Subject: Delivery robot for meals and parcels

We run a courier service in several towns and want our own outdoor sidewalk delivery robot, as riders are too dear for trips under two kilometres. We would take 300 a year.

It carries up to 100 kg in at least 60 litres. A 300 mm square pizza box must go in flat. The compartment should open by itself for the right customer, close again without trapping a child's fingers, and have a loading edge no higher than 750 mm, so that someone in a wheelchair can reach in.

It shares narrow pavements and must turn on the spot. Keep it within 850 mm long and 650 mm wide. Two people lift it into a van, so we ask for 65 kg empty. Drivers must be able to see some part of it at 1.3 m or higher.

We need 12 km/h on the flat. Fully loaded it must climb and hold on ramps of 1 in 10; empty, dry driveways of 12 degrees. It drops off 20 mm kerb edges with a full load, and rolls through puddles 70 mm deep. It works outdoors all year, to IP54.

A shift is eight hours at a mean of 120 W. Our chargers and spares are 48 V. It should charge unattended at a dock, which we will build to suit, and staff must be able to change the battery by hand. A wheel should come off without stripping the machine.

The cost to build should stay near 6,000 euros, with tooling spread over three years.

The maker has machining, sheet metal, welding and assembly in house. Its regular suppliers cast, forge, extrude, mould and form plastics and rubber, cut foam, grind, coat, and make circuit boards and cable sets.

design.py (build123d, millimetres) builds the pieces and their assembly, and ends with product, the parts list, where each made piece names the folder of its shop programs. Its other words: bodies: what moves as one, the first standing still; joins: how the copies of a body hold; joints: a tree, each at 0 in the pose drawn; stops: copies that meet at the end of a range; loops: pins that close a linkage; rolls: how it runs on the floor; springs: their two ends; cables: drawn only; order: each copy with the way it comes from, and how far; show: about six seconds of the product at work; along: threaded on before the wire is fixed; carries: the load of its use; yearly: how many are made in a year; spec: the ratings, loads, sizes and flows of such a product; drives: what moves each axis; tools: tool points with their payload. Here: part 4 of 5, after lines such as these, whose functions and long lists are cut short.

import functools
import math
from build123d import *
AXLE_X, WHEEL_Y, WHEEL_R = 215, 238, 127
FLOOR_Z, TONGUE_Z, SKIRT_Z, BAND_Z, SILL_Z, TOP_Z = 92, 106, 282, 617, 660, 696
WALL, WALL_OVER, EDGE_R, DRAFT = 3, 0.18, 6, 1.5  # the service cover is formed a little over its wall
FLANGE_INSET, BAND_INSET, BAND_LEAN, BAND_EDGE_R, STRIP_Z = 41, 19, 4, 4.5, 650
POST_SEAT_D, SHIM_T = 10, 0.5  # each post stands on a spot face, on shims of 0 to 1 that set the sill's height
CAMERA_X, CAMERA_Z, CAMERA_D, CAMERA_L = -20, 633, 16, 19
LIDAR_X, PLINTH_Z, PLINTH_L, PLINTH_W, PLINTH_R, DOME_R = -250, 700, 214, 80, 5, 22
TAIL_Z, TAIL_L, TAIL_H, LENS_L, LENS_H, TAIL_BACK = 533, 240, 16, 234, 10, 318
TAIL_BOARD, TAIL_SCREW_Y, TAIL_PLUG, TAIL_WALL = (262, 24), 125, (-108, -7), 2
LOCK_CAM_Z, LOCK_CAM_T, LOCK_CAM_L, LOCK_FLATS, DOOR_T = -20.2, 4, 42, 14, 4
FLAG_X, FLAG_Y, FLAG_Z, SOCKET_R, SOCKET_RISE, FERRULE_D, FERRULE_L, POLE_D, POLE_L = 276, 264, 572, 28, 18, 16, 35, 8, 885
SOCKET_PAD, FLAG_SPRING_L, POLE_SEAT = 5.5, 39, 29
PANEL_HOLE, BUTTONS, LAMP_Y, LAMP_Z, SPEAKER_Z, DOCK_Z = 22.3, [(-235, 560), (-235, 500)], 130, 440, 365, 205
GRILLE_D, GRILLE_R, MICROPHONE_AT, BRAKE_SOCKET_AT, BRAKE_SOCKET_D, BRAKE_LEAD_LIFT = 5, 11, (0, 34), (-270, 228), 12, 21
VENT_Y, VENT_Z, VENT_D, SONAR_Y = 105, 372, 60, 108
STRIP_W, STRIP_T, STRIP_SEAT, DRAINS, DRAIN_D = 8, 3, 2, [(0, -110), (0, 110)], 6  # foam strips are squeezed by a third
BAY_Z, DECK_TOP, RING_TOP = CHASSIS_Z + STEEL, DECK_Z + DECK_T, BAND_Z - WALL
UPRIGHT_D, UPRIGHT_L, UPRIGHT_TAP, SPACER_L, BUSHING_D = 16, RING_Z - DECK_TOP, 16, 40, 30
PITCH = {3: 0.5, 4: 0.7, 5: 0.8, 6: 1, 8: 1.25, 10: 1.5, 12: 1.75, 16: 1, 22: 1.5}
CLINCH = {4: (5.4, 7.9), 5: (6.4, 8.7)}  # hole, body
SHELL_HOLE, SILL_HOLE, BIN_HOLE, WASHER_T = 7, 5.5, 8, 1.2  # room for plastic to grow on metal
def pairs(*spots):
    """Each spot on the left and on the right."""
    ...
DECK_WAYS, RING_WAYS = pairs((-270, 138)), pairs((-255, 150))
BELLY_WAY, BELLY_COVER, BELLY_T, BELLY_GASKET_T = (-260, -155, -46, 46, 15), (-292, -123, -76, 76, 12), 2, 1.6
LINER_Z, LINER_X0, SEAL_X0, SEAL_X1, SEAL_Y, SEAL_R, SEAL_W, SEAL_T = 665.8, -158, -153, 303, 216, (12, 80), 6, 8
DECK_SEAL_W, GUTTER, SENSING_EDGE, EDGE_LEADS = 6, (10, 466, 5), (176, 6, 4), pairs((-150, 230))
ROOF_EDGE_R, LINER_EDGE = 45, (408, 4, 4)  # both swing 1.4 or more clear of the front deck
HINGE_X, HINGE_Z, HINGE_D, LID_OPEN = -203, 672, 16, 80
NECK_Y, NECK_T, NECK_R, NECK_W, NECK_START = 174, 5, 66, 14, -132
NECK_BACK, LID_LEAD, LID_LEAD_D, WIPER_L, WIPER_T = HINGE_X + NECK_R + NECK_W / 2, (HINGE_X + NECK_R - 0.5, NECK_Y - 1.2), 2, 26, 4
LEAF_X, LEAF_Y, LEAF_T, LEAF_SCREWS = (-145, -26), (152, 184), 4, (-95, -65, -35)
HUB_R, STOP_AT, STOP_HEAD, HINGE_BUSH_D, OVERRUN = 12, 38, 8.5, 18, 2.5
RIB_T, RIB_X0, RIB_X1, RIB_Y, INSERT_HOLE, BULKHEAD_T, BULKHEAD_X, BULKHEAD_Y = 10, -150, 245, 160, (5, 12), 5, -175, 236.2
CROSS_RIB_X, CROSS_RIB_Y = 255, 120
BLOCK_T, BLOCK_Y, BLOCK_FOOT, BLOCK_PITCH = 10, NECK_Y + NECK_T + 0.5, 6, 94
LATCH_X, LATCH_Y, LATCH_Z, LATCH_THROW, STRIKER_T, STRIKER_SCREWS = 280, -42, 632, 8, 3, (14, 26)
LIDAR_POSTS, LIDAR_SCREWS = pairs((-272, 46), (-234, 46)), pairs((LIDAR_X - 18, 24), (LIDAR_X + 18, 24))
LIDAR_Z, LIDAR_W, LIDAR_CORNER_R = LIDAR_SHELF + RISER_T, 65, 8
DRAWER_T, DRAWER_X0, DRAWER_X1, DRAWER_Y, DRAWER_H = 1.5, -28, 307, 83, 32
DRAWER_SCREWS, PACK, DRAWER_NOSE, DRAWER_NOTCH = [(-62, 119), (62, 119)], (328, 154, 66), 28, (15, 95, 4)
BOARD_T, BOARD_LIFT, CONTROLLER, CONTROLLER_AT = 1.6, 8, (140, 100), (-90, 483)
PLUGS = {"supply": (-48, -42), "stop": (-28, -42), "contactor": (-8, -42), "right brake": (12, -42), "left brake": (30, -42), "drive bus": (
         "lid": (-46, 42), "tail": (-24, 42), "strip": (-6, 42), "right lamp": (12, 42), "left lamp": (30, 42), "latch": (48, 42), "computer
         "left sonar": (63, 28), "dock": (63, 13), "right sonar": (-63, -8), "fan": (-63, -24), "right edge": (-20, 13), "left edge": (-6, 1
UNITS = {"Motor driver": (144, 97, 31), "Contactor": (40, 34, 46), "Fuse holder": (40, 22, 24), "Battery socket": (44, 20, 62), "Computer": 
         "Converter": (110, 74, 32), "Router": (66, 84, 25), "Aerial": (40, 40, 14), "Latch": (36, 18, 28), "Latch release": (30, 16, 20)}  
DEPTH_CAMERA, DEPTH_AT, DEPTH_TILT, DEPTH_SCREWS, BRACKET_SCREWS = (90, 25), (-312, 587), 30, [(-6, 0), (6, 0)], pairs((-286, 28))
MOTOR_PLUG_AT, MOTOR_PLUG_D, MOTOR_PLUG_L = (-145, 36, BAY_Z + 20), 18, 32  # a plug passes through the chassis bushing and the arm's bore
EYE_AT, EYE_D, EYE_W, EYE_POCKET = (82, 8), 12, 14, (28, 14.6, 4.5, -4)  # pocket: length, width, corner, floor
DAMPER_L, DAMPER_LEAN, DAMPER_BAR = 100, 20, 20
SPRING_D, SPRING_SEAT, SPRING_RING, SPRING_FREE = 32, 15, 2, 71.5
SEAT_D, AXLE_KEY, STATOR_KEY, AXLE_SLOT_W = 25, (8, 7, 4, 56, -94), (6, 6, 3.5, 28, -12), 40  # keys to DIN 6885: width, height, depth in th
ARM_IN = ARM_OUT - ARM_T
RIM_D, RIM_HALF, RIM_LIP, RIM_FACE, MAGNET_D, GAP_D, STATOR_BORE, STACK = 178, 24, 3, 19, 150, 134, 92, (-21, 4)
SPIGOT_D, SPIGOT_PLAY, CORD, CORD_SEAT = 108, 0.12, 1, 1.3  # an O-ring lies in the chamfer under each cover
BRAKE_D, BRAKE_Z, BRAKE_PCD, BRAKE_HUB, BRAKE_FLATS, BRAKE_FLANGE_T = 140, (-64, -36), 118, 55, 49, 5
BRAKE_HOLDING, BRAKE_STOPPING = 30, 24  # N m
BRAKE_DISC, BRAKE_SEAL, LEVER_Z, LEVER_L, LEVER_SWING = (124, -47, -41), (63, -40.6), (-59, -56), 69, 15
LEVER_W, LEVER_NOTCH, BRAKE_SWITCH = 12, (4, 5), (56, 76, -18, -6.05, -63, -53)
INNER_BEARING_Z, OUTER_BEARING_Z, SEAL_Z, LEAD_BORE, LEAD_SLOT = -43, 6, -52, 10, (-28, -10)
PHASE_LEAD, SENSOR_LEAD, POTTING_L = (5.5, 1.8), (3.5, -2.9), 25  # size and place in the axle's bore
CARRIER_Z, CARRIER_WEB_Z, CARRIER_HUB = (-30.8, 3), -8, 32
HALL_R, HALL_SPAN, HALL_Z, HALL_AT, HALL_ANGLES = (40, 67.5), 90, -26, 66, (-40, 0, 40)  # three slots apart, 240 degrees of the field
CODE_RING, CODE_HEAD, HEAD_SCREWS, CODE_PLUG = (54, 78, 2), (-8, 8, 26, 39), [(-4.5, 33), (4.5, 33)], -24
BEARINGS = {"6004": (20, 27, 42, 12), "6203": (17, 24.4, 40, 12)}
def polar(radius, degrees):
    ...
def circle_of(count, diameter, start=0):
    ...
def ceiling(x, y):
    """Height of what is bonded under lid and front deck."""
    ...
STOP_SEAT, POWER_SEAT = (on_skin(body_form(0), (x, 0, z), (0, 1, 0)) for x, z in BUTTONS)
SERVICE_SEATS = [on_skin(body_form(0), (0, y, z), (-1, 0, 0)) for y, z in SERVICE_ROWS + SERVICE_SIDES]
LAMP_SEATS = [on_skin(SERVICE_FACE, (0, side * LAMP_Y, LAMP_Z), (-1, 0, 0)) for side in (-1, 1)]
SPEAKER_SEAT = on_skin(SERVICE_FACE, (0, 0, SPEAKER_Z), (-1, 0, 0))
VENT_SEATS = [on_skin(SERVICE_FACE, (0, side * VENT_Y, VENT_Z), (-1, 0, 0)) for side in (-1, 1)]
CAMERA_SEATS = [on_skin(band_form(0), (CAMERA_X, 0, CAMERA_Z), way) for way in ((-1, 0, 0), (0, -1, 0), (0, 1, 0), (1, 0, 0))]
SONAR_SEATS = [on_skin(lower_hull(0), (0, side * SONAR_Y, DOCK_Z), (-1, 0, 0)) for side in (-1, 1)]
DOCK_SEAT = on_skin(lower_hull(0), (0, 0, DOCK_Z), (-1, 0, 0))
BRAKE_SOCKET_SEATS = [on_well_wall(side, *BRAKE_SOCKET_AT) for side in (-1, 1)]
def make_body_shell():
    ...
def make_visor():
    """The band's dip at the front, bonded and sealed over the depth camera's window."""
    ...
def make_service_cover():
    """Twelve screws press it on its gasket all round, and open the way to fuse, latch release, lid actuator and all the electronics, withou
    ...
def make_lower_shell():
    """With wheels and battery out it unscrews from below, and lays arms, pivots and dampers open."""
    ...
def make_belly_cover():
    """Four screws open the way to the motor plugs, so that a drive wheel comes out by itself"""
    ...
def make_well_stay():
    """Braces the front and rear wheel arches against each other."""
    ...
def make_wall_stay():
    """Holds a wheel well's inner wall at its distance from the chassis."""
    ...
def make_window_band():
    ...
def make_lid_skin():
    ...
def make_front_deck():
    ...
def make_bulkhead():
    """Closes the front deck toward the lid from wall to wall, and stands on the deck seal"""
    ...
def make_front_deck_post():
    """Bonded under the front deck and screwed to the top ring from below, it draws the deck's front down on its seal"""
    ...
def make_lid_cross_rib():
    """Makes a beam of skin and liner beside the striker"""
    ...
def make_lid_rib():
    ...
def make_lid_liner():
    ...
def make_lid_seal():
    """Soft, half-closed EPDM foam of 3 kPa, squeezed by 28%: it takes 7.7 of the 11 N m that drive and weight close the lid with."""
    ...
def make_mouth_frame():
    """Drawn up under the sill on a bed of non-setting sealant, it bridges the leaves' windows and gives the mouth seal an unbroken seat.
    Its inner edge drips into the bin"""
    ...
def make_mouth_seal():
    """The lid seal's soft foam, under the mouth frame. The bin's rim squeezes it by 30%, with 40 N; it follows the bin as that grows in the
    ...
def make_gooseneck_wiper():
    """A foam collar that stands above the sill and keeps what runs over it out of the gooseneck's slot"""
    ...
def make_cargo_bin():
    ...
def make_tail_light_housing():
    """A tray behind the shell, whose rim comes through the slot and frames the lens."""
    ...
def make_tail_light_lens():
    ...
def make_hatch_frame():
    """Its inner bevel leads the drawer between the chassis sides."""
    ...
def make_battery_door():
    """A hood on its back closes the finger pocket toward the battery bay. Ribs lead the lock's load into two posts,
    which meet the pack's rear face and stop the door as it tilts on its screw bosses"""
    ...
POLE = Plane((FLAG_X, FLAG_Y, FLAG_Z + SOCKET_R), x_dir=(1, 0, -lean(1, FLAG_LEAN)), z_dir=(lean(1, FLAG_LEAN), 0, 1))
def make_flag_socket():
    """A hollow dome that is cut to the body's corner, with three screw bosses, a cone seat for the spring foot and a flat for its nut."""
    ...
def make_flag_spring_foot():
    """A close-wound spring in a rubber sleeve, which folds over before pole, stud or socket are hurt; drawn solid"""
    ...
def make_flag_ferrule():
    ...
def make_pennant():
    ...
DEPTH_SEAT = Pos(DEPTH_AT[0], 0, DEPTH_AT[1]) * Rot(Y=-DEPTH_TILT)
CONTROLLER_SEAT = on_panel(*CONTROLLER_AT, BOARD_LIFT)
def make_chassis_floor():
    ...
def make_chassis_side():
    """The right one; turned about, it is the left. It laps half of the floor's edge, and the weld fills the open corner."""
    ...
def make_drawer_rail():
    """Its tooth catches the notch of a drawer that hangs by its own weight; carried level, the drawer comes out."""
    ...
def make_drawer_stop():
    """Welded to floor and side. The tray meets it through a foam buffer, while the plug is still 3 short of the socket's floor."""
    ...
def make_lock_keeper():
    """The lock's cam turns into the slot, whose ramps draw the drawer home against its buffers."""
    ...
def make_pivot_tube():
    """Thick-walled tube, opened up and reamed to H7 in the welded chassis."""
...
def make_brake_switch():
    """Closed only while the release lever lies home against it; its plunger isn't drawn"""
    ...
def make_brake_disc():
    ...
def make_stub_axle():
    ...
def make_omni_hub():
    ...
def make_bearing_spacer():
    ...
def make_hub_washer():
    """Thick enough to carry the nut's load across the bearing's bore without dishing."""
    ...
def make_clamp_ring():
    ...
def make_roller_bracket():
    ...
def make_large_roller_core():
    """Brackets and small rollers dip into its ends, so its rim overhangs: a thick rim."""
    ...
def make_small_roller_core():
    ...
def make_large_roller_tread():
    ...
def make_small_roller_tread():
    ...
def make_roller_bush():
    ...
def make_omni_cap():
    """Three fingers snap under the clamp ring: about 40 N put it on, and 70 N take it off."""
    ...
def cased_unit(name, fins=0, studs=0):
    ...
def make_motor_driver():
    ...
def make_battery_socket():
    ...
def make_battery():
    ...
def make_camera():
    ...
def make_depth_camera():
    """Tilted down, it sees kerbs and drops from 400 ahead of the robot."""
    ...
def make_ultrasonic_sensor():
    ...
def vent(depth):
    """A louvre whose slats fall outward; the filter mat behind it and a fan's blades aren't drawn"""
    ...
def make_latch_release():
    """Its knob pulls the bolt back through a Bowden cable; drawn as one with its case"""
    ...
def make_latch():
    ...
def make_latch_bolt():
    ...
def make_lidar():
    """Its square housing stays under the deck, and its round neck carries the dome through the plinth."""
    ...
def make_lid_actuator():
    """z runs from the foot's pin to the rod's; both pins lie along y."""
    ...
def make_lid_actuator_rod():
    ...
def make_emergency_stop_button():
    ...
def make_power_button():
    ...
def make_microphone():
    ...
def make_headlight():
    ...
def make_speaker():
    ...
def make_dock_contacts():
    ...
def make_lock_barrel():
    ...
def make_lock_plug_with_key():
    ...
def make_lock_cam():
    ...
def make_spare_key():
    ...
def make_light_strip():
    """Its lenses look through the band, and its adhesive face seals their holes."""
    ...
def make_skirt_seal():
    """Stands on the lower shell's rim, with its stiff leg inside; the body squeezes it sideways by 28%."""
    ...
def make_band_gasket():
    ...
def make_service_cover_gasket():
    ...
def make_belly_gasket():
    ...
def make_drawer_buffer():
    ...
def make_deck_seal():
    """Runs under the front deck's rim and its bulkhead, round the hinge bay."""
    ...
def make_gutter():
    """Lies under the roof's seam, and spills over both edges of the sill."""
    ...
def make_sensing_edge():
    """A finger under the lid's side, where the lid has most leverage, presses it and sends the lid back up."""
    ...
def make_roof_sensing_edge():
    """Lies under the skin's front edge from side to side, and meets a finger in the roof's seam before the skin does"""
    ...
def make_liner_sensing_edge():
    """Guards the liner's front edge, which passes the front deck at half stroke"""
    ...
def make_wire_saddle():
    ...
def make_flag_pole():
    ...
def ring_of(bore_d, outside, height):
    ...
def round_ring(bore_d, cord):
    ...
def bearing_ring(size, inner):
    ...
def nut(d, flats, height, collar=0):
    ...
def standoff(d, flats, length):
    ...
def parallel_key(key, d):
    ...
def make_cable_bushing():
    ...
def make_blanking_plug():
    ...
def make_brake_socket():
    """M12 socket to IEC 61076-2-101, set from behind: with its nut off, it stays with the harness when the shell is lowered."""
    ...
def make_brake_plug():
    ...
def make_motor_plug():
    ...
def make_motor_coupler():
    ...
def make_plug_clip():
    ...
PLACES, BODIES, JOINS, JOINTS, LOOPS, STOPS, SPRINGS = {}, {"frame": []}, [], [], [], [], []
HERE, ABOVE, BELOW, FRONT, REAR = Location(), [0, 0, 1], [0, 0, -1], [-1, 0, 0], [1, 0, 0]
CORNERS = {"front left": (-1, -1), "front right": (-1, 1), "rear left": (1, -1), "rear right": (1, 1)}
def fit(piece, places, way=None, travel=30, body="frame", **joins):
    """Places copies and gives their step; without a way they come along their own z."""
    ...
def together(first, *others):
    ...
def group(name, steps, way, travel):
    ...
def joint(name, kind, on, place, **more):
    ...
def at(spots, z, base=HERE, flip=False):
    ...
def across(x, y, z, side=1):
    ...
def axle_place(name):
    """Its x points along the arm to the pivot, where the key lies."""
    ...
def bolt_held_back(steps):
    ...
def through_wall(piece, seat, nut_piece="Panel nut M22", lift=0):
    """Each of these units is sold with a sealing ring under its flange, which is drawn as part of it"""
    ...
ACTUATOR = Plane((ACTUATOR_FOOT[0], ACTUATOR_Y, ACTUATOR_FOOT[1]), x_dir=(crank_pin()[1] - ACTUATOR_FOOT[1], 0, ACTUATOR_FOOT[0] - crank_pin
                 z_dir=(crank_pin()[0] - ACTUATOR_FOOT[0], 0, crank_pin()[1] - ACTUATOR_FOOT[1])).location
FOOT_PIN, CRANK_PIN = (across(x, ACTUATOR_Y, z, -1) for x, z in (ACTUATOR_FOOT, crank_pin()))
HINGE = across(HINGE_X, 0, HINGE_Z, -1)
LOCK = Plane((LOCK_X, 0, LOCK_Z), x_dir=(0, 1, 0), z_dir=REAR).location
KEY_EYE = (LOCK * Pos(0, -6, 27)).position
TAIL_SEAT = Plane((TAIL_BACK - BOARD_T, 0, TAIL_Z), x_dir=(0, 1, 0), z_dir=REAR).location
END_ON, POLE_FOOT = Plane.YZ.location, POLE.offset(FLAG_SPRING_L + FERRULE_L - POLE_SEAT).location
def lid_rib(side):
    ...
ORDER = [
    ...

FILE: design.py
    *group("service cover", [
        fit("Service cover", HERE),
        *[step for seat in LAMP_SEATS for step in through_wall("Headlight", seat, lift=WALL_OVER)],
        *[fit(piece, seat.offset(0.1).location, glue="Service cover-1") for piece, seat in zip(("Filter fan", "Exit filter"), VENT_SEATS)],
        fit("Speaker", SPEAKER_SEAT.location * Pos(0, 0, -WALL - 0.13), REAR, glue="Service cover-1"),
        fit("Microphone", SPEAKER_SEAT.location * Pos(*MICROPHONE_AT, -WALL - 0.1), REAR, glue="Service cover-1"),
    ], FRONT, 50),
    *[fit("Lock screw M4x10", seat.location * Pos(0, 0, STRIP_SEAT + WALL + WALL_OVER)) for seat in SERVICE_SEATS],
    *bolt_held_back(group("lid", [
        fit("Lid liner", Pos(0, 0, LINER_Z), body="lid"),
        *lid_rib(-1), *lid_rib(1),
        fit("Lid cross rib", END_ON * Pos(0, 0, CROSS_RIB_X), ABOVE, body="lid", glue="Lid liner-1"),
        fit("Striker nut plate", Pos(LATCH_X, LATCH_Y, LINER_Z + WALL), body="lid", glue="Lid liner-1"),
        *group("lid skin", [
            fit("Lid skin", HERE, body="lid", glue=["Lid rib-1", "Lid rib-2", "Lid cross rib-1"]),
            fit("Roof sensing edge", HERE, BELOW, 40, "lid", glue="Lid skin-1"),
        ], ABOVE, 60),
        fit("Liner sensing edge", Pos(LINER_X0, 0, LINER_Z), BELOW, body="lid", glue="Lid liner-1"),
        fit("Striker", Pos(LATCH_X, LATCH_Y, LINER_Z), BELOW, body="lid"),
        fit("Lock screw M3x10", at([(LATCH_X, LATCH_Y + y) for y in STRIKER_SCREWS], LINER_Z - STRIKER_T, flip=True), body="lid"),
    ], ABOVE, 100)),
    fit("Lock screw M4x16", at(pairs(*[(x, RIB_Y) for x in LEAF_SCREWS]), LINER_Z - LEAF_T, flip=True), body="lid"),  # with the lid raised

    *group("battery drawer", [
        fit("Battery door", HERE, body="battery drawer"),
        together(fit("Lock barrel", LOCK, body="battery drawer"), fit("Lock plug with key", LOCK, body="battery key")),
        fit("Lock nut M16", LOCK * Pos(0, 0, -DOOR_T) * Rot(X=180), body="battery drawer"),
        fit("Lock cam", LOCK, FRONT, body="battery key"),
        fit("Lock screw M4x8", at([(0, 0)], LOCK_CAM_Z, LOCK, True), body="battery key"),
        fit("Spare key", Pos(KEY_EYE) * Pos(0, 0, -54) * Rot(Z=90), REAR, body="battery key"),
        {**fit("Key ring", Pos(KEY_EYE) * Pos(0, 0, -12.5) * Rot(Y=90), body="battery key", linked=["Lock plug with key-1", "Spare key-1"]), "in_place": "opened"},
        fit("Battery tray", HERE, FRONT, body="battery drawer"),
        fit("Tapping screw 4.2x13", at(DRAWER_SCREWS, DRAWER_X1 - DRAWER_T, END_ON, True), body="battery drawer"),
        fit("Battery", HERE, travel=80, body="battery drawer"),
        fit("Lock screw M4x8", at(DRAWER_SCREWS, DRAWER_X0, END_ON, True), body="battery drawer"),
    ], REAR, 400),  # with the key turned
    fit("Hatch frame", HERE, REAR, 60, glue="Lower shell-1"),
    fit("Flag pole", POLE_FOOT, travel=60, glue="Flag ferrule-1"),
    fit("Pennant", POLE_FOOT * Pos(-POLE_D / 2, 0.5, POLE_L) * Rot(X=90), POLE.z_dir, 120, glue="Flag pole-1"),
]
JOINS.append(["Tail light housing-1", "Body shell-1", "glue"])
joint("latch", "slide", "frame", across(LATCH_X, LATCH_Y - 15, LATCH_Z, -1), range=[0, LATCH_THROW])
joint("lid", "hinge", "frame", HINGE, range=[0, LID_OPEN], after={"latch": LATCH_THROW})
STOPS.append({"joint": "lid", "at": LID_OPEN, "between": ["Gooseneck-1", "Lid stop screw, thread lock-1"]})
joint("actuator", "hinge", "frame", FOOT_PIN)  # it and its rod move only as far as the lid takes them
joint("actuator rod", "slide", "actuator", ACTUATOR * Pos(0, 0, 125) * Rot(X=180))
joint("battery drawer", "slide", "frame", LOCK, range=[0, DRAWER_X1 - DRAWER_X0], comes_out=True, after={"battery key": 90})
joint("battery key", "hinge", "battery drawer", LOCK, range=[0, 90], holds_by=["Lock barrel-1", "Lock plug with key-1"])
LOOPS.append({"between": ["actuator rod", "lid"], "at": list(CRANK_PIN.position), "axis": [0, 1, 0]})


# ======== Harness

def cable(d, colour, *corners):
    """Straight runs from corner to corner, joined by bends of a little over three diameters. A corner on a moving body starts with its name."""
    bodies = [c[0] if isinstance(c[0], str) else "frame" for c in corners]
    points = [Vector(c[-3:]) for c in corners]
    ways = [(b - a).normalized() for a, b in zip(points, points[1:])]
    through = [(bodies[0], points[0], ways[0])]
    for body, point, before, after in zip(bodies[1:], points[1:], ways, ways[1:]):
        reach = 3.3 * d * math.tan(math.radians(before.get_angle(after)) / 2)
        through += [(body, point - before * reach, before), (body, point + after * reach, after)] if reach > 0.3 else [(body, point, after)]
    through.append((bodies[-1], points[-1], ways[-1]))
    return {"d": d, "finish": f"{colour} rubber", "through": [[body, list(point), list(way)] for body, point, way in through]}


def with_slack(first, second):
    """One cable that hangs in a free bow between the end of one run and the start of the next."""
    return {**first, "through": first["through"] + second["through"]}


def behind(seat, *depths, spot=(0, 0)):
    return [tuple(seat.from_local_coords((*spot, -depth))) for depth in depths]


def plug(name, lane, pin=0):
    """The last two corners of a cable that ends on a plug of the controller."""
    pad = (CONTROLLER_SEAT * Pos(*PLUGS[name], BOARD_T) * Pos(pin, 0)).position
    return (lane, pad.Y, pad.Z), tuple(pad)


def port(k):
    """The last two corners of a cable that ends on a socket on top of the computer."""
    return (-238, -141.7 + 12.6 * k, 452), (-238, -141.7 + 12.6 * k, 430)


def down_way(side, k):
    """Through one of seven places in a bushing of the top ring."""
    x, y = (a + b for a, b in zip(RING_WAYS[side > 0], polar(8, 360 * k / 7)))
    return (x, y, 646), (x, y, 590), *([(x - 32, y, 566)] if side > 0 else [])


def up_way(side, k, low, high):
    """Through one of six places round a brake's lead in a bushing of the deck."""
    x, y = (a + b for a, b in zip(DECK_WAYS[1], polar(8, 60 * k)))
    return (x, side * y, low), (x, side * y, high)


def terminal(side, x, high):
    """The last two corners of a cable that ends on a plug of the motor driver."""
    return (x, side * 61, high), (x, side * 61, DECK_TOP + UNITS["Motor driver"][2] + 8)


def motor_leads(name):
    arm, side, (phases, a), (sensors, b) = f"{name} arm", CORNERS[name][1], PHASE_LEAD, SENSOR_LEAD
    socket, brake, (x, y, z) = BRAKE_SOCKET_SEATS[side > 0], PLACES["Brake body"][side > 0], MOTOR_PLUG_AT
    on_axle = lambda *point: (arm, *(axle_place(name) * Pos(*point)).position)
    on_brake = lambda radius, angle, y: (arm, polar(radius, angle)[0] - AXLE_X, side * y, WHEEL_R + polar(radius, angle)[1])
    in_line = lambda along, aside: (x + along, side * (y + aside), z)
    switch = [(arm, *(brake * Pos(BRAKE_SWITCH[1] + reach, sum(BRAKE_SWITCH[2:4]) / 2, sum(BRAKE_SWITCH[4:]) / 2)).position) for reach in (0, 9)]
    return [
        cable(phases, "black", on_axle(-STATOR_BORE / 2, a, -14), on_axle(0, a, -14), on_axle(0, a, ARM_IN - 3), on_axle(0, a, y - 2 - WHEEL_Y)[1:], in_line(-MOTOR_PLUG_L, -2)),
        cable(phases, "black", in_line(MOTOR_PLUG_L, -2), in_line(60, -2), (x + 60, side * (y - 2), 160), (x, side * (y - 2), 160), (-262, side * 43, 180), *up_way(side, 0, 180, 345), *terminal(side, -262, 345)),
        cable(sensors, "grey", on_axle(-HALL_R[0], b, HALL_Z), on_axle(-34, b, HALL_Z), on_axle(-22, b, -18), on_axle(0, b, -18), on_axle(0, b, ARM_IN - 3), on_axle(0, b, y + 4 - WHEEL_Y)[1:], in_line(-MOTOR_PLUG_L, 4)),
        cable(sensors, "grey", in_line(MOTOR_PLUG_L, 4), in_line(60, 4), (x + 60, side * (y + 4), 160), (x, side * (y + 4), 160), (-274, side * 55, 190), *up_way(side, 4, 190, 338), *terminal(side, -274, 338)),
        cable(2, "grey", on_axle(CODE_HEAD[0], 30, HALL_Z), on_axle(-16, 30, HALL_Z), *[on_axle(*polar(r, 180 + CODE_PLUG), HALL_Z) for r in (24, HALL_R[0])]),
        cable(2, "black", *switch, *[(arm, *(brake * Pos(reach, sum(BRAKE_SWITCH[2:4]) / 2, -43)).position) for reach in (BRAKE_SWITCH[1] + 9, BRAKE_D / 2 - 1)]),
        with_slack(cable(4, "black", on_brake(BRAKE_D / 2, 60, 185), on_brake(BRAKE_D / 2 + 8, 60, 185)),
                   cable(4, "black", *[tuple(socket.from_local_coords((reach, 0, BRAKE_LEAD_LIFT))) for reach in (40, 26)])),
        cable(4, "black", *behind(socket, WALL + 8, 25.5), (BRAKE_SOCKET_AT[0], side * 138, 410), *plug(name.split()[1] + " brake", -270)),
    ]


def lid_leads():
    """The roof's edge passes on to the liner's, which has the end resistor. Their lead is bonded along the right gooseneck, and leaves it at the hinge."""
    (x, y), height = LID_LEAD, SENSING_EDGE[2]
    on_neck = lambda radius, angle, y: ("lid", HINGE_X + polar(radius, angle)[0], y, HINGE_Z + polar(radius, angle)[1])
    on_roof = lambda y: on_neck(ROOF_EDGE_R + SENSING_EDGE[1], math.degrees(math.asin((ceiling(LINER_X0, y) - height / 2 - HINGE_Z) / (ROOF_EDGE_R + SENSING_EDGE[1]))), y)
    end, low, link = -LINER_EDGE[0] / 2, LINER_Z - LINER_EDGE[2] / 2, LINER_X0 + LINER_EDGE[1] / 2
    return [
        cable(LID_LEAD_D, "black", ("lid", link, end, low), ("lid", link, -SEAL_Y - 5, low), ("lid", link, -SEAL_Y - 5, ceiling(link, SEAL_Y + 5) - height)),
        with_slack(cable(LID_LEAD_D, "black", on_roof(y), ("lid", x, y, on_roof(y)[3]), ("lid", x, y, LINER_Z - 2), *[on_neck(NECK_R, angle, y) for angle in range(-18, NECK_START, -12)],
                         on_neck(NECK_R, NECK_START - 2, y), on_neck(HUB_R, NECK_START, y), on_neck(HUB_R, 180, y - 18), on_neck(HUB_R, 180, y - 23)),
                   cable(LID_LEAD_D, "black", (down_way(1, 0)[0][0], 140, 636), (*down_way(1, 0)[0][:2], 636), *down_way(1, 0)[1:], *plug("lid edge", -272))),
    ]


POLES, HANDS = [(-1, "red"), (1, "black")], [(-1, "left"), (1, "right")]

# Rails and loads:
#   48 V pack (20 Ah, 40 A peak, with its own short-circuit cut-off): socket, 40 A fuse, contactor, motor driver (limited to 35 A from the pack),
#     and back to the socket, all in 4 mm2.
#   Each hub motor, 1.35 N m/A: three phases (11 A rated, 30 A peak, 5.5 cable) to the motor driver. The encoder head plugs into the Hall board,
#     whose eight-core lead (5 V, U, V, W, A, B, Z, ground) goes there too. Both part at one plug over the belly cover.
#   Each brake: four cores, for its coil and its lever's switch, which part at a plug in the wheel well.
#   Charging, 54.6 V 10 A: dock contacts to the socket's charge pins; the pack's management keeps them dead until docked.
#   24 V 10 A: converter, with a fuse of its own and fed in 4 mm2 from ahead of the main fuse, to the computer (2.5 A) and the controller board (6 A).
#     It runs only while its enable input is closed: by the power button's second pole at the start, then by the controller's hold output.
#     The controller lets go when the computer has shut down or the pack is nearly empty; the pack then feeds less than 1 mA.
#   Controller outputs, 24 V: contactor coil 0.2 A, two brakes 1 A each, lid actuator 1.5 A opening and 0.5 A closing, latch 0.5 A,
#     two headlights 0.25 A each, tail light 0.04 A, light strip 0.6 A, fan 0.1 A. CAN joins computer, controller, motor driver and pack.
#   Controller inputs, 5 V: the lid's angle and current, its three loops of sensing edges, the latch's lock sensor, the dock's infrared receiver, two ultrasonic sensors.
#   The stop button feeds both brakes, the lid's bridge, the latch and, through both brake levers' switches, the contactor's coil and the driver's enable.
#     Pressed, it cuts all four drives: the wheels' motors run free and the brakes close. With a lever released the robot can't drive.
#   A pressed or broken sensing edge blocks the lid's closing through a comparator, whatever the processor does.
#   Computer: lidar and router on Ethernet with power, four cameras and the depth camera on USB, speaker and microphone on
#     its audio socket, the power and pause button on its remote input. The router's aerial stands above all metal, under the plastic deck.
#   Each kind of lead has a plug of its own series or pin count on the controller, so that none fits where it could do harm.
#   A mean of 120 W, 8 h, needs the opened brakes held at half voltage and the lamps off by day.
# The other plugs on the cables' ends, and the ties that bundle the harness every 150, aren't drawn
CABLES = [
    cable(4.5, "red", (-42, 14, 160), (-42, 14, 220), (-180, 14, 220), (-266, 60, 198), *up_way(1, 1, 198, 375), (-262, 131, 411), (-227, 131, 411)),
    cable(4.5, "red", (-227, 109, 411), (-275, 109, 411), (-275, 51, 411), (-249, 51, 411)),
    cable(4.5, "red", (-249, 29, 411), (-298, 29, 411), *terminal(1, -298, 350)),
    cable(4.5, "black", (-42, -14, 160), (-42, -14, 220), (-180, -14, 220), (-274, 60, 203), *up_way(1, 2, 203, 355), *terminal(1, -308, 355)),
    cable(4.5, "red", (-225, 135, 411), (-225, 160, 411), (-255, 160, 370), (-255, 125, 370), (-230, 125, 370)),
    cable(4.5, "black", (-230, 110, 335), (-255, 110, 335), *terminal(1, -316, 335)),
    cable(6, "orange", *behind(DOCK_SEAT, 16), (-42, 0, DOCK_Z + 6), (-42, 0, 160)),
    cable(3, "violet", (-47, -8, 160), (-47, -8, 212), (-180, -8, 212), (-266, -60, 198), *up_way(-1, 1, 198, 332), *terminal(-1, -308, 332)),
    cable(3, "violet", *terminal(-1, -290, 400)[::-1], *plug("drive bus", -262)),
    cable(3, "yellow", (-235, 20, 411), (-235, 0, 411), (-276, 0, 420), *plug("contactor", -276)),
    *motor_leads("front left"), *motor_leads("front right"),
    cable(3, "grey", *behind(DOCK_SEAT, 16, 30, spot=(6, 0)), (-312, -60, 224), (-312, -110, 224), *up_way(-1, 2, 222, 420), *plug("dock", -280)),
    *[cable(3, "grey", *behind(seat, 18, 36), *up_way(side, 3, 215, 425), *plug(hand + " sonar", -284)) for seat, (side, hand) in zip(SONAR_SEATS, HANDS)],
    cable(5, "red", (-230, 45, 375), (-258, 45, 375), (-258, 0, 375), *plug("supply", -258)),
    cable(4, "red", (-230, 60, 362), (-282, 60, 362), (-282, -27, 362), (-248, -27, 362)),
    cable(3, "violet", *plug("computer bus", -225)[::-1], (-225, -168, 440), (-225, -168, 400), (-225, -148, 400)),
    cable(4, "blue", (-212, 0, 428), (-212, 0, 400), (-212, -22, 400)),
    cable(4, "black", (-262, 118, RING_TOP + SPACER_L), (-262, 118, 636), (*down_way(1, 6)[0][:2], 636), *down_way(1, 6)[1:], (-250, 48, 560), (-212, 48, 545), (-212, 48, 512)),
    cable(4, "yellow", *behind(STOP_SEAT, 38, 75), (-292, 160, 540), *plug("stop", -292)),
    cable(4, "green", *behind(POWER_SEAT, 30, 70), (-252, 120, 452), (-252, 20, 452), *port(9)),
    cable(3, "green", *behind(POWER_SEAT, 30, 50, spot=(0, -5)), (-215, 178, 420), (-215, 178, 345), (-215, 140, 345)),
    cable(3, "green", (-230, 38, 385), (-254, 38, 385), *plug("hold", -254)),
    *[cable(3, "black", *behind(seat, 22, 42), *plug(hand + " lamp", -298)) for seat, (_, hand) in zip(LAMP_SEATS, HANDS)],
    cable(3, "black", *behind(VENT_SEATS[0], 25, 40, spot=(0, VENT_D / 2 - 1)), *plug("fan", -302)),
    *[cable(1.6, colour, *behind(SPEAKER_SEAT, 25, 50, spot=(0, 4 * pole)), (-280, -27, 340 + pole), (-248, -27, 340 + pole)) for pole, colour in POLES],
    *[cable(1.2, colour, *behind(SPEAKER_SEAT, 10, 50, spot=(0, MICROPHONE_AT[1] + 2 * pole)), (-280, -27, 385 + pole), (-248, -27, 385 + pole)) for pole, colour in POLES],
    cable(4, "black", ("actuator", *(ACTUATOR * Pos(-17, 20, 38)).position), ("actuator", *(ACTUATOR * Pos(-42, 20, 38)).position), *plug("lid", -266)),
    cable(3, "black", *behind(Plane(TAIL_SEAT), 0, 11, spot=TAIL_PLUG), (308, -200, TAIL_Z), (272, -236, TAIL_Z), (-240, -236, TAIL_Z), (-244, -100, 530), *plug("tail", -244)),
    cable(5, "blue", (LIDAR_X, -40, LIDAR_Z + 14), (LIDAR_X, -150, LIDAR_Z + 14), *down_way(-1, 0)[1:], *port(0)),
    cable(3.5, "black", *[tuple((DEPTH_SEAT * Pos(x, -10, -6)).position) for x in (DEPTH_CAMERA[1] / 2, 28)], *port(6)),
    cable(3, "black", *behind(CAMERA_SEATS[0], CAMERA_L, 76), (-253, -100, 640), *down_way(-1, 2), *port(2)),
    *[cable(3, "black", *behind(seat, CAMERA_L, 31), (-268, side * 212, 631), *down_way(side, 3.5 - 1.5 * side), *port(4 + side)) for seat, side in zip(CAMERA_SEATS[1:], (-1, 1))],
    cable(3, "black", *behind(CAMERA_SEATS[3], CAMERA_L, 35), (289, 165, 646), (236, 216, 646), (-262, 214, 646), *down_way(1, 3), *port(7)),
    cable(3.5, "black", (LATCH_X, LATCH_Y - 40, 638), (289, -165, 646), (236, -216, 646), (-262, -214, 646), *down_way(-1, 4), *plug("latch", -262)),
    cable(4, "grey", (LATCH_X, LATCH_Y - 40, LATCH_Z), (280, -160, 638), (230, -215, 638), (-245, -215, 638), (-272, -190, 640), *down_way(-1, 3), (-212, -60, 575), (-212, 22, 575), (-212, 22, 532)),  # Bowden cable
    *[cable(2, "black", (x, y, SILL_Z), (x, y, 641), (x - 28, side * 219, 641), (-262, side * 219, 641), *down_way(side, 3.5 - 2.5 * side), *plug(hand + " edge", -272)) for (x, y), (side, hand) in zip(EDGE_LEADS, HANDS)],
    *lid_leads(),
    *[cable(1.6, colour, (-285.3, 225, STRIP_Z + 2 * pole), (-274, 200, STRIP_Z + pole), *down_way(1, 4.5 + pole / 2), *plug("strip", -286 + pole, 1.25 * pole)) for pole, colour in POLES],
]


# ======== Pieces

def made(material, finish, **more):
    return {"material": material, "finish": finish, **more}


def unit(name, finish, material, grams, *threads):
    return {"bought": name, "finish": finish, "material": material, "grams": grams, **({"threads": list(threads)} if threads else {})}


def standard(name):
    return {"bought": name, "finish": "stainless steel"}


def thread(d, start, end, male=False):
    return {"male": male, "d": d, "pitch": PITCH[d], "from": list(start), "to": list(end)}


def stud(d, z0, z1):
    return thread(d, (0, 0, z0), (0, 0, z1), True)


def tapped(d, z0, z1, spots=((0, 0),)):
    return [thread(d, (x, y, z0), (x, y, z1)) for x, y in spots]


AL, SHEET_AL, MILD, C45, STAINLESS = "aluminium 6061-T6", "aluminium 5052-H32", "mild steel S235", "steel C45", "stainless steel 304"
WHITE, DARK, BLACK, ROLLER_GREY = "#f7f7f5 paint", "#29292b plastic", "#161618 paint", "#626260 rubber"
MOTOR = "frameless brushless outer-rotor motor 48 V 500 W, 27 slots, 30 magnets"
BRAKE = f"sealed spring-applied brake 24 V 25 W, {BRAKE_HOLDING} N m holding, {BRAKE_STOPPING} N m stopping, IP67, with tool release and release switch"
MOTOR_PLUG = "sealed in-line motor connector, 3 x 30 A and 8 signal pins, IP67"
# The full load sags a rear wheel by 4.5; it meets its buffer at twice that weight. Dropped off a kerb of 20, it takes 5.7 of the 7.2 that are left, and 1.05 kN.
DAMPER = f"coil-over damper with end buffers, eyes {EYE_D} x {DAMPER_L}, damping 2.5 N s/mm, spring 108 N/mm with helper spring 17 N/mm, free length {SPRING_FREE}"
RAM = "self-locking linear actuator 24 V 36 W, 600 N, stroke 70, with overload clutch and potentiometer"
LATCH = "solenoid bolt latch 24 V 12 W, spring return, with lock sensor and pull-cable override"
FOAM_STRIP = f"self-adhesive EPDM foam strip {STRIP_W} x {STRIP_T}"
SOFT_GRADE = "closed-cell, ASTM D1056 2A0"  # under 14 kPa at 25%, which a plastic cover can squeeze
CAM_LOCK = "quarter-turn cam lock M16 with key"
PIECES = {
    "Body shell": made("ABS V0", WHITE),
    "Service cover": made("ABS V0", WHITE),
    "Lower shell": made("ASA", DARK),
    "Window band": made("PC", "#0b0b0e plastic"),
    "Visor": made("PC", "#0b0b0e plastic"),  # black to the eye, clear to the depth camera's infrared
    "Mouth frame": made(SHEET_AL, BLACK),
    "Mouth seal": made("foam", "black rubber"),
    "Gooseneck wiper": made("foam", "black rubber"),
    "Belly cover": made(SHEET_AL, BLACK),
    "Front deck": made("ABS V0", WHITE),
    "Lid skin": made("ABS V0", WHITE),
    "Bulkhead": made("ABS V0", "white plastic"),
    "Front deck post": made("ABS V0", "white plastic"),
    "Lid rib": made("ABS V0", "white plastic"),
    "Lid cross rib": made("ABS V0", "white plastic"),
    "Lid liner": made("ABS V0", "light grey plastic"),
    "Lid seal": made("foam", "black rubber"),
    "Cargo bin": made("HDPE", "light grey plastic"),
    "Tail light housing": made("ASA", "black plastic"),
    "Tail light lens": made("acrylic", "#c8101a plastic"),
    "Hatch frame": made("ASA", DARK),
    "Battery door": made("ASA", DARK),
    "Flag socket": made("PA6-GF30", "black plastic"),
    "Flag ferrule": made(C45, BLACK),
    "Pennant": made("PET", "#7ec4e4 plastic"),
    "Chassis floor": made(MILD, BLACK),
    "Chassis side": made(MILD, BLACK),
    "Drawer rail": made(MILD, BLACK),
    "Drawer stop": made(MILD, BLACK),
    "Lock keeper": made(MILD, BLACK),
    "Pivot tube": made("structural steel S355", BLACK),
    "Pivot shaft": made(C45, "chrome"),
    "Damper shaft": made("structural steel S355", BLACK),
    "Deck plate": made(SHEET_AL, "aluminium"),
    "Top ring": made(SHEET_AL, "aluminium"),
    "Upright": made(AL, "aluminium"),
    "Well stay": made(AL, "aluminium"),
    "Wall stay": made(AL, "aluminium"),
    "Electronics panel": made(SHEET_AL, "aluminium"),
    "Actuator lug": made(MILD, "zinc steel"),
    "Lidar bracket": made(SHEET_AL, "aluminium"),
    "Camera bracket": made(SHEET_AL, "aluminium"),
    "Battery tray": made("galvanised steel DX51D", "zinc steel"),
    "Hinge shaft": made(MILD, "zinc steel"),
    "Gooseneck": made("structural steel S355", "zinc steel"),
    "Hinge leaf": made("structural steel S355", "zinc steel"),
    "Lid crank": made(MILD, "zinc steel"),
    "Hinge block": made(AL, "aluminium"),
    "Striker": made(MILD, "zinc steel"),
    "Striker nut plate": made(MILD, "zinc steel"),
    "Swing arm": made(AL, "aluminium"),
    "Seal plate": made("ASA", DARK),
    "Splash seal": made("foam", "black rubber"),
    "Motor axle": made(C45, "zinc steel"),
    "Rim": made(AL, "aluminium"),
    "Outer motor cover": made(AL, BLACK),
    "Inner motor cover": made(AL, BLACK),
    "Centre cap": made(AL, BLACK),
    "Stator carrier": made(C45, "zinc steel"),
    "Brake flange": made(AL, "aluminium"),
    "Tyre": made("rubber NR", "black rubber"),
    "Stub axle": made(C45, "zinc steel"),
    "Omni hub": made(AL, BLACK),
    "Bearing spacer": made(C45, "zinc steel"),
    "Hub washer": made(C45, "zinc steel"),
    "Clamp ring": made(SHEET_AL, "aluminium"),
    "Roller bracket": made(AL, "aluminium"),
    "Large roller core": made("PA6-GF30", "#d9d2c4 plastic"),
    "Small roller core": made("PA6-GF30", "black plastic"),
    "Large roller tread": made("TPU", ROLLER_GREY),
    "Small roller tread": made("TPU", ROLLER_GREY),
    "Omni cap": made("ASA", DARK),
    "Controller board": made("FR4", "green plastic"),
    "Tail light board": made("FR4", "green plastic"),
    "Hall board": made("FR4", "green plastic"),
    "Lidar riser": made(SHEET_AL, "aluminium"),
    "Motor stator": unit(MOTOR, "copper", "electrical steel M400-50A", 1500),
    "Motor rotor": unit(MOTOR, "steel", MILD, 620),
    "Hall sensor": unit("Hall latch DRV5013, 5 V 3 mA, TO-92", "black plastic", "PBT-GF30", 0.1),
    "Encoder ring": unit("axial magnetic encoder ring 54 x 78 x 2", "dark grey paint", "stainless steel 420", 28),
    "Encoder head": unit("magnetic encoder read head 5 V 30 mA, 4096 lines a turn, A B Z", "black plastic", "PBT-GF30", 7, *tapped(3, CARRIER_WEB_Z, CARRIER_WEB_Z - 7, HEAD_SCREWS)),
    "Lead potting": unit("silicone potting compound, 1.2 ml", "grey rubber", "silicone", 1.4),
    "Support ring": unit("support ring 17 x 24 x 3", "steel", C45, 5),
    "Brake body": unit(BRAKE, "black paint", MILD, 2000, *tapped(5, BRAKE_Z[0], BRAKE_Z[0] + 10, circle_of(3, BRAKE_PCD, 60))),
    "Brake disc": unit(BRAKE, "steel", AL, 160),
    "Brake lever": unit(BRAKE, "black paint", MILD, 60),
    "Brake switch": unit(BRAKE, "black plastic", "PBT-GF30", 10),
    "Brake seal": unit(BRAKE, "black rubber", "rubber NBR", 7),
    "Shaft seal": unit("radial shaft seal 30 x 40 x 7", "black rubber", "rubber NBR", 8),
    "Damper body": unit(DAMPER, "black paint", AL, 60),
    "Damper rod": unit(DAMPER, "chrome", C45, 70),
    "Damper spring": unit(DAMPER, "red paint", "spring steel", 115),
    "Pivot bush": unit("dry-running PTFE-lined flanged bronze bush 25 x 28 x 16.5", "bronze", "phosphor bronze", 22),  # bushes and shaft seals are sold oversize, and drawn as pressed in
    "Roller bush": unit("dry-running PTFE-lined flanged bronze bush 5 x 7 x 6", "bronze", "phosphor bronze", 1.1),  # bears 140 MPa; the full load on a roller's edge gives 35
    "Hinge bush": unit("dry-running polymer sleeve bush 16 x 18 x 10", "dark grey plastic", "acetal (POM)", 1),
    "Skirt seal": unit("self-adhesive EPDM foam edge seal 8 x 12 on a stiff carrier", "black rubber", "foam", 50),
    "Band gasket": unit(FOAM_STRIP, "black rubber", "foam", 7),
    "Deck seal": unit(f"self-adhesive EPDM foam strip {DECK_SEAL_W} x {STRIP_T}, {SOFT_GRADE}", "black rubber", "foam", 3),
    "Gutter": unit("PVC U channel 10 x 5 x 1, cut to 466", "black plastic", "PVC", 12),
    "Drawer buffer": unit(FOAM_STRIP, "black rubber", "foam", 0.1),
    "Belly gasket": unit(f"self-adhesive EPDM foam strip {STRIP_W} x {BELLY_GASKET_T}", "black rubber", "foam", 1),
    "Service cover gasket": unit(f"{FOAM_STRIP}, {SOFT_GRADE}", "black rubber", "foam", 4),
    "Lidar seal": unit(f"self-adhesive EPDM foam ring 45 x 62 x 5, {SOFT_GRADE}", "black rubber", "foam", 1),
    "Thick washer M5": unit("sealing washer 5.3 x 15 x 2 with bonded EPDM face", "stainless steel", STAINLESS, 2),
    "Wire saddle": unit("self-adhesive nylon wire saddle", "white plastic", "PA6", 2),
    # The chassis bay is drained, not sealed: in 100 of water the pack and its socket stand up to 10 deep.
    # They are bought in sealed cases, and their terminals lie at least 15 higher. A unit's material is that of its case
    "Battery": unit("lithium-ion battery 48 V 20 Ah with protection board and thermistors", "#2f6fc0 plastic", "ABS V0", 5800,
                    *[thread(4, (DRAWER_X0 + DRAWER_T, y, z), (DRAWER_X0 + DRAWER_T + 10, y, z)) for y, z in DRAWER_SCREWS]),
    "Battery socket": unit("blind-mate battery socket 60 V 50 A with floating contacts, charge and signal pins", "black plastic", "PBT-GF30 V0", 70),
    "Fuse holder": unit("bolt-down fuse holder with 40 A 58 V fuse", "black plastic", "PBT-GF30 V0", 45),
    "Contactor": unit("DC contactor 60 V 50 A, coil 24 V 4 W, with precharge", "black plastic", "PBT-GF30 V0", 150),
    "Motor driver": unit("two-channel hub motor servo driver 48 V, 2 x 30 A peak, CAN", "black paint", AL, 550),
    "Converter": unit("DC-DC converter 48 V to 24 V 10 A, fused input, remote enable", "aluminium", AL, 480),
    "Computer": unit("fanless navigation computer 24 V 40 W with inertial unit", "dark grey paint", AL, 900),
    "Router": unit("4G/5G and Wi-Fi router 24 V 5 W with satellite receiver", "grey plastic", "ABS V0", 180),
    "Aerial": unit("satellite, 4G/5G and Wi-Fi aerial with coaxial leads", "black plastic", "ABS", 45),
    "Lidar": unit("multi-line lidar 360 x 59 degrees, 24 V 7 W", "#10203c plastic", AL, 265, *tapped(3, 0, 7, [(x - LIDAR_X, y) for x, y in LIDAR_SCREWS])),
    "Camera": unit("flush fisheye surround camera M16, IP67, USB 5 V 1 W", "#0b0b0e plastic", "PC", 12, stud(CAMERA_D, 0, -12)),
    "Depth camera": unit("infrared stereo depth camera, USB 5 V 3 W", "aluminium", AL, 90,
                         *[thread(3, (x, end * DEPTH_CAMERA[0] / 2, z), (x, end * (DEPTH_CAMERA[0] / 2 - 7), z)) for x, z in DEPTH_SCREWS for end in (-1, 1)]),
    "Ultrasonic sensor": unit("sealed ultrasonic range sensor M22, 5 V 0.1 W", "black plastic", "ABS", 16, stud(22, 0, -18)),
    "Lid actuator": unit(RAM, "aluminium", AL, 450),
    "Lid actuator rod": unit(RAM, "stainless steel", STAINLESS, 95),
    "Latch": unit(LATCH, "zinc steel", MILD, 110),
    "Latch bolt": unit(LATCH, "stainless steel", STAINLESS, 14),
    "Latch release": unit("pull knob with Bowden cable, 1.2 m", "red plastic", "PA6", 55),
    "Sensing edge": unit("self-adhesive miniature sensing edge 6 x 4 x 176, 5 V, with 8k2 end resistor", "black rubber", "TPE", 5),
    "Roof sensing edge": unit("self-adhesive miniature sensing edge 6 x 4 x 500, 5 V, with a lead at each end", "black rubber", "TPE", 14),
    "Liner sensing edge": unit("self-adhesive miniature sensing edge 4 x 4 x 408, 5 V, with 8k2 end resistor", "black rubber", "TPE", 8),
    "Emergency stop button": unit("emergency stop button 22 mm, two normally closed contacts 24 V 6 A, IP65", "red plastic", "PA6", 45, stud(22, 0, -14)),
    "Power button": unit("lit power and pause push button 22 mm, two poles 60 V 1 A, IP65", "stainless steel", STAINLESS, 28, stud(22, 0, -14)),
    "Microphone": unit("waterproof electret microphone 10 mm, 3 V", "aluminium", AL, 1),
    "Headlight": unit("sealed LED headlight 24 V 6 W", "clear", AL, 60, stud(22, 0, -22)),
    "Dock contacts": unit("two-strip charging contact block 60 V 15 A with infrared receiver", "black plastic", "PBT-GF30 V0", 110, stud(22, 0, -16)),
    "Panel nut M22": unit("nylon panel nut M22 x 1.5", "black plastic", "PA6", 3, *tapped(22, 0, 5)),
    "Speaker": unit("waterproof speaker 50 mm, 8 ohm 3 W", "black plastic", "ABS", 50),
    "Filter fan": unit("self-adhesive filter fan with louvre, 60 mm, 24 V 2 W, 15 m3/h, IP54", "white plastic", "ASA", 60),  # takes 55 W out of the bay at 11 K
    "Exit filter": unit("self-adhesive exit filter with louvre, 60 mm, IP54", "white plastic", "ASA", 18),
    "Light strip": {**unit("flexible self-adhesive amber LED strip 24 V 14 W, lenses 3 at a pitch of 10", "#e08a1e plastic", "PVC", 60), "flexible": True},
    "Lock barrel": unit(CAM_LOCK, "chrome", "zinc", 16, stud(16, 0, -16)),
    "Lock plug with key": unit(CAM_LOCK, "dark grey plastic", "zinc", 24, *tapped(4, LOCK_CAM_Z, LOCK_CAM_Z + 10)),
    "Lock cam": unit("straight cam 42 x 19 x 4 for a cam lock", "zinc steel", MILD, 26),
    "Lock nut M16": unit("thin panel nut M16 x 1", "zinc steel", MILD, 4, *tapped(16, 0, 3)),
    "Spare key": unit("spare key", "dark grey plastic", "brass C260", 9),
    "Key ring": unit("split key ring 24, wire 1.6", "stainless steel", STAINLESS, 1),
    "Flag pole": unit("pultruded glass-fibre flag pole 8 x 885 with slit tip", "black plastic", "PBT-GF30", 88),
    "Flag spring foot": unit("whip spring foot 16 x 39, M8, folds at 2 N m", "black rubber", STAINLESS, 42, stud(8, -3, -13), *tapped(8, FLAG_SPRING_L, FLAG_SPRING_L - 12)),
    "Cable bushing": unit("nylon cable bushing for a 30 hole", "black plastic", "PA6", 2),
    "Blanking plug": unit("rubber blanking grommet for a 40 hole", "black rubber", "rubber EPDM", 6),
    "Brake socket": unit("M12 panel socket, 4 pins 4 A, rear mounting, IP67", "zinc steel", "brass C360", 12, {**stud(BRAKE_SOCKET_D, -WALL, 12), "pitch": 1}),
    "Brake plug": unit("angled M12 plug, 4 pins 4 A, IP67", "black plastic", "PA6", 14, {**tapped(BRAKE_SOCKET_D, 4, 13)[0], "pitch": 1}),
    "Motor plug": unit(MOTOR_PLUG, "black plastic", "PA6", 18),
    "Motor coupler": unit(MOTOR_PLUG, "black plastic", "PA6", 16),
    "Plug clip": unit("self-adhesive nylon clip for 18", "black plastic", "PA6", 3),
    "Socket nut M12": unit("thin panel nut M12 x 1", "zinc steel", "brass C360", 2, {**tapped(BRAKE_SOCKET_D, 0, 3)[0], "pitch": 1}),
    "Shim": unit(f"shim ring DIN 988 4 x 8 x {SHIM_T}", "stainless steel", STAINLESS, 0.15),
    "Spacer post": unit("hexagon spacer M4 x 40, male and female", "stainless steel", STAINLESS, 13, stud(4, 0, -8), *tapped(4, SPACER_L, SPACER_L - 8.8)),

    "Board standoff": unit("hexagon spacer M3 x 8, male and female", "stainless steel", STAINLESS, 2, stud(3, 0, -6), *tapped(3, BOARD_LIFT, BOARD_LIFT - 6.6)),
    "Axle key": unit("parallel key DIN 6885 A 8 x 7 x 56", "steel", C45, 24),
    "Stator key": unit("parallel key DIN 6885 A 6 x 6 x 28", "steel", C45, 8),
    "Large washer M10": unit("washer ISO 7094 M10", "stainless steel", STAINLESS, 19),
    "Large washer M5": unit("washer ISO 7093 M5", "stainless steel", STAINLESS, 1.5),
    "Rivet nut M4": unit("closed-end rivet nut M4 for plastics, flange 12 x 2", "aluminium", AL, 1.5, *tapped(4, STRIP_SEAT, -7)),
    **{f"Bearing {size} {ring} ring": {"bought": f"BEARING {size}"} for size in BEARINGS for ring in ("inner", "outer")},
    # Every lock screw and sunk screw has a nylon locking patch; the bearings are sealed on both sides, and have C3 play for their tight seats.
    **{f"Lock screw {size}": standard(f"ISO7380 {size}") for size in ("M3x6", "M3x8", "M3x10", "M3x16", "M3x18", "M4x8", "M4x10", "M4x16", "M4x40", "M5x10", "M5x12", "M6x12")},
    **{f"Sunk screw {size}": standard(f"ISO10642 {size}") for size in ("M5x12", "M6x16")},
    **{f"Tapping screw {size}": standard(f"TAPPING {size}") for size in ("2.9x9.5", "4.2x13")},
    **{f"Washer {size}": standard(f"ISO7089 {size}") for size in ("M8", "M12")},
    "Pivot screw, thread lock": standard("ISO7380 M10x20"),
    "Flag nut, thread lock": standard("ISO4035 M8"),
    "Inner cover O-ring": {"bought": f"ORING {MAGNET_D}x{CORD}"},
    "Outer cover O-ring": {"bought": f"ORING {SPIGOT_D}x{CORD}"},
    "Centre cap O-ring": {"bought": f"ORING 40x{CORD}"},
    **{f"Clinch nut M{d}": standard(f"CLINCH M{d}") for d in CLINCH},
    "Clinch stud M4": standard("STUD M4x12"),
    "Threaded insert M4": {"bought": "INSERT M4x8"},
    "Lid stop screw, thread lock": standard("ISO4762 M5x10"),
    "Lock nut M4": standard("ISO10511 M4"),
    "Lock nut M8": standard("ISO7040 M8"),
    "Hub nut, thread lock": standard("ISO4035 M12"),
    "Pinch bolt, thread lock": standard("ISO4762 M10x30"),
    "Damper pin": standard("ISO2338 12x40"),
    "Riser pin": standard("ISO2338 4x12"),
    "Large roller pin": unit("hardened dowel pin ISO 8734 C1 5 x 24", "stainless steel", "stainless steel 420", 3.6),
    "Small roller pin": unit("hardened dowel pin ISO 8734 C1 5 x 40", "stainless steel", "stainless steel 420", 6),
    "Clevis pin": unit("grooved clevis pin 6 x 23", "stainless steel", STAINLESS, 6),
    "E-clip": {**standard("DIN6799 5"), "flexible": True},
}


def copies(piece, shape):
    return [place * shape for place in PLACES[piece]]


if __name__ == "__main__":
    assembly = Compound(children=[
        *copies("Body shell", make_body_shell()),  # Body shell
        *copies("Service cover", make_service_cover()),  # Service cover
        *copies("Lower shell", make_lower_shell()),  # Lower shell
        *copies("Window band", make_window_band()),  # Window band
        *copies("Visor", make_visor()),  # Visor
        *copies("Mouth frame", make_mouth_frame()),  # Mouth frame
        *copies("Mouth seal", make_mouth_seal()),  # Mouth seal
        *copies("Gooseneck wiper", make_gooseneck_wiper()),  # Gooseneck wiper
        *copies("Belly cover", make_belly_cover()),  # Belly cover
        *copies("Front deck", make_front_deck()),  # Front deck
        *copies("Lid skin", make_lid_skin()),  # Lid skin
        *copies("Bulkhead", make_bulkhead()),  # Bulkhead
        *copies("Front deck post", make_front_deck_post()),  # Front deck post
        *copies("Lid rib", make_lid_rib()),  # Lid rib
        *copies("Lid cross rib", make_lid_cross_rib()),  # Lid cross rib
        *copies("Lid liner", make_lid_liner()),  # Lid liner
        *copies("Lid seal", make_lid_seal()),  # Lid seal
        *copies("Cargo bin", make_cargo_bin()),  # Cargo bin
        *copies("Tail light housing", make_tail_light_housing()),  # Tail light housing
        *copies("Tail light lens", make_tail_light_lens()),  # Tail light lens
        *copies("Hatch frame", make_hatch_frame()),  # Hatch frame
        *copies("Battery door", make_battery_door()),  # Battery door
        *copies("Flag socket", make_flag_socket()),  # Flag socket
        *copies("Flag ferrule", make_flag_ferrule()),  # Flag ferrule
        *copies("Pennant", make_pennant()),  # Pennant
        *copies("Chassis floor", make_chassis_floor()),  # Chassis floor
        *copies("Chassis side", make_chassis_side()),  # Chassis side
        *copies("Drawer rail", make_drawer_rail()),  # Drawer rail
        *copies("Drawer stop", make_drawer_stop()),  # Drawer stop
        *copies("Lock keeper", make_lock_keeper()),  # Lock keeper
        *copies("Pivot tube", make_pivot_tube()),  # Pivot tube
        *copies("Pivot shaft", make_pivot_shaft()),  # Pivot shaft
        *copies("Damper shaft", make_damper_shaft()),  # Damper shaft
        *copies("Deck plate", make_deck_plate()),  # Deck plate
        *copies("Top ring", make_top_ring()),  # Top ring
        *copies("Upright", make_upright()),  # Upright
        *copies("Well stay", make_well_stay()),  # Well stay
        *copies("Wall stay", make_wall_stay()),  # Wall stay
        *copies("Electronics panel", make_electronics_panel()),  # Electronics panel
        *copies("Actuator lug", make_actuator_lug()),  # Actuator lug
        *copies("Lidar bracket", make_lidar_bracket()),  # Lidar bracket
        *copies("Lidar riser", make_lidar_riser()),  # Lidar riser
        *copies("Camera bracket", make_camera_bracket()),  # Camera bracket
        *copies("Battery tray", make_battery_tray()),  # Battery tray
        *copies("Hinge shaft", make_hinge_shaft()),  # Hinge shaft
        *copies("Gooseneck", make_gooseneck()),  # Gooseneck
        *copies("Hinge leaf", make_hinge_leaf()),  # Hinge leaf
        *copies("Lid crank", make_lid_crank()),  # Lid crank
        *copies("Hinge block", make_hinge_block()),  # Hinge block
        *copies("Striker", make_striker()),  # Striker
        *copies("Striker nut plate", make_striker_nut_plate()),  # Striker nut plate
        *copies("Swing arm", make_swing_arm()),  # Swing arm
        *copies("Seal plate", make_seal_plate()),  # Seal plate
        *copies("Splash seal", make_splash_seal()),  # Splash seal
        *copies("Motor axle", make_motor_axle()),  # Motor axle
        *copies("Rim", make_rim()),  # Rim
        *copies("Outer motor cover", make_outer_motor_cover()),  # Outer motor cover
        *copies("Inner motor cover", make_inner_motor_cover()),  # Inner motor cover
        *copies("Centre cap", make_centre_cap()),  # Centre cap
        *copies("Stator carrier", make_stator_carrier()),  # Stator carrier
        *copies("Brake flange", make_brake_flange()),  # Brake flange
        *copies("Tyre", make_tyre()),  # Tyre
        *copies("Stub axle", make_stub_axle()),  # Stub axle
        *copies("Omni hub", make_omni_hub()),  # Omni hub
        *copies("Bearing spacer", make_bearing_spacer()),  # Bearing spacer
        *copies("Hub washer", make_hub_washer()),  # Hub washer
        *copies("Clamp ring", make_clamp_ring()),  # Clamp ring
        *copies("Roller bracket", make_roller_bracket()),  # Roller bracket
        *copies("Large roller core", make_large_roller_core()),  # Large roller core
        *copies("Small roller core", make_small_roller_core()),  # Small roller core
        *copies("Large roller tread", make_large_roller_tread()),  # Large roller tread
        *copies("Small roller tread", make_small_roller_tread()),  # Small roller tread
        *copies("Omni cap", make_omni_cap()),  # Omni cap
        *copies("Controller board", make_controller_board()),  # Controller board
        *copies("Tail light board", make_tail_light_board()),  # Tail light board
        *copies("Hall board", make_hall_board()),  # Hall board
        *copies("Motor stator", make_motor_stator()),  # Motor stator
        *copies("Motor rotor", make_motor_rotor()),  # Motor rotor
        *copies("Hall sensor", make_hall_sensor()),  # Hall sensor
        *copies("Encoder ring", ring_of(*CODE_RING)),  # Encoder ring
        *copies("Encoder head", make_encoder_head()),  # Encoder head
        *copies("Lead potting", make_lead_potting()),  # Lead potting
        *copies("Support ring", ring_of(17.1, 24, OUTER_BEARING_Z - CARRIER_Z[1])),  # Support ring
        *copies("Brake body", make_brake_body()),  # Brake body
        *copies("Brake disc", make_brake_disc()),  # Brake disc
        *copies("Brake lever", make_brake_lever()),  # Brake lever
        *copies("Brake switch", make_brake_switch()),  # Brake switch
        *copies("Brake seal", ring_of(BRAKE_HUB - 1, BRAKE_SEAL[0], 5)),  # Brake seal
        *copies("Shaft seal", ring_of(30, 40, 7)),  # Shaft seal
        *copies("Inner cover O-ring", round_ring(MAGNET_D, CORD)),  # Inner cover O-ring
        *copies("Outer cover O-ring", round_ring(SPIGOT_D, CORD)),  # Outer cover O-ring
        *copies("Centre cap O-ring", round_ring(40, CORD)),  # Centre cap O-ring
        *copies("Skirt seal", make_skirt_seal()),  # Skirt seal
        *copies("Band gasket", make_band_gasket()),  # Band gasket
        *copies("Deck seal", make_deck_seal()),  # Deck seal
        *copies("Gutter", make_gutter()),  # Gutter
        *copies("Drawer buffer", make_drawer_buffer()),  # Drawer buffer
        *copies("Belly gasket", make_belly_gasket()),  # Belly gasket
        *copies("Service cover gasket", make_service_cover_gasket()),  # Service cover gasket
        *copies("Lidar seal", ring_of(45, 62, 5)),  # Lidar seal
        *copies("Damper body", make_damper_body()),  # Damper body
        *copies("Damper rod", make_damper_rod()),  # Damper rod
        *copies("Damper spring", make_damper_spring()),  # Damper spring
        *copies("Pivot bush", make_pivot_bush()),  # Pivot bush
        *copies("Roller bush", make_roller_bush()),  # Roller bush
        *copies("Hinge bush", ring_of(HINGE_D + 0.12, HINGE_BUSH_D, BLOCK_T)),  # Hinge bush
        *copies("Battery", make_battery()),  # Battery
        *copies("Battery socket", make_battery_socket()),  # Battery socket
        *copies("Fuse holder", cased_unit("Fuse holder", studs=11)),  # Fuse holder
        *copies("Contactor", cased_unit("Contactor", studs=11)),  # Contactor
        *copies("Motor driver", make_motor_driver()),  # Motor driver
        *copies("Converter", cased_unit("Converter")),  # Converter
        *copies("Computer", cased_unit("Computer", fins=9)),  # Computer
        *copies("Router", cased_unit("Router")),  # Router
        *copies("Aerial", cased_unit("Aerial")),  # Aerial
        *copies("Lidar", make_lidar()),  # Lidar
        *copies("Camera", make_camera()),  # Camera
        *copies("Depth camera", make_depth_camera()),  # Depth camera
        *copies("Ultrasonic sensor", make_ultrasonic_sensor()),  # Ultrasonic sensor
        *copies("Lid actuator", make_lid_actuator()),  # Lid actuator
        *copies("Lid actuator rod", make_lid_actuator_rod()),  # Lid actuator rod
        *copies("Latch", make_latch()),  # Latch
        *copies("Latch bolt", make_latch_bolt()),  # Latch bolt
        *copies("Latch release", make_latch_release()),  # Latch release
        *copies("Sensing edge", make_sensing_edge()),  # Sensing edge
        *copies("Roof sensing edge", make_roof_sensing_edge()),  # Roof sensing edge
        *copies("Liner sensing edge", make_liner_sensing_edge()),  # Liner sensing edge
        *copies("Emergency stop button", make_emergency_stop_button()),  # Emergency stop button
        *copies("Power button", make_power_button()),  # Power button
        *copies("Microphone", make_microphone()),  # Microphone
        *copies("Headlight", make_headlight()),  # Headlight
        *copies("Dock contacts", make_dock_contacts()),  # Dock contacts
        *copies("Panel nut M22", nut(22, 27, 5)),  # Panel nut M22
        *copies("Speaker", make_speaker()),  # Speaker
        *copies("Filter fan", vent(25)),  # Filter fan
        *copies("Exit filter", vent(8)),  # Exit filter
        *copies("Light strip", make_light_strip()),  # Light strip
        *copies("Lock barrel", make_lock_barrel()),  # Lock barrel
        *copies("Lock plug with key", make_lock_plug_with_key()),  # Lock plug with key
        *copies("Lock cam", make_lock_cam()),  # Lock cam
        *copies("Lock nut M16", nut(16, 20, 3)),  # Lock nut M16
        *copies("Spare key", make_spare_key()),  # Spare key
        *copies("Key ring", round_ring(20.4, 1.6)),  # Key ring
        *copies("Flag pole", make_flag_pole()),  # Flag pole
        *copies("Flag spring foot", make_flag_spring_foot()),  # Flag spring foot
        *copies("Cable bushing", make_cable_bushing()),  # Cable bushing
        *copies("Wire saddle", make_wire_saddle()),  # Wire saddle
        *copies("Blanking plug", make_blanking_plug()),  # Blanking plug
        *copies("Brake socket", make_brake_socket()),  # Brake socket
        *copies("Brake plug", make_brake_plug()),  # Brake plug
        *copies("Motor plug", make_motor_plug()),  # Motor plug
        *copies("Motor coupler", make_motor_coupler()),  # Motor coupler
        *copies("Plug clip", make_plug_clip()),  # Plug clip
        *copies("Socket nut M12", nut(BRAKE_SOCKET_D, 17, 3)),  # Socket nut M12
        *copies("Shim", ring_of(4.1, 8, SHIM_T)),  # Shim
        *copies("Spacer post", standoff(4, 7, SPACER_L)),  # Spacer post
        *copies("Board standoff", standoff(3, 5.5, BOARD_LIFT)),  # Board standoff
        *copies("Axle key", parallel_key(AXLE_KEY, SEAT_D)),  # Axle key
        *copies("Stator key", parallel_key(STATOR_KEY, 20)),  # Stator key
        *copies("Large washer M10", ring_of(11, 34, 3)),  # Large washer M10
        *copies("Large washer M5", ring_of(5.3, 15, WASHER_T)),  # Large washer M5
        *copies("Thick washer M5", ring_of(5.3, 15, STRIP_SEAT)),  # Thick washer M5
        *copies("Bearing 6004 inner ring", bearing_ring("6004", True)),  # Bearing 6004 inner ring
        *copies("Bearing 6004 outer ring", bearing_ring("6004", False)),  # Bearing 6004 outer ring
        *copies("Bearing 6203 inner ring", bearing_ring("6203", True)),  # Bearing 6203 inner ring
        *copies("Bearing 6203 outer ring", bearing_ring("6203", False)),  # Bearing 6203 outer ring
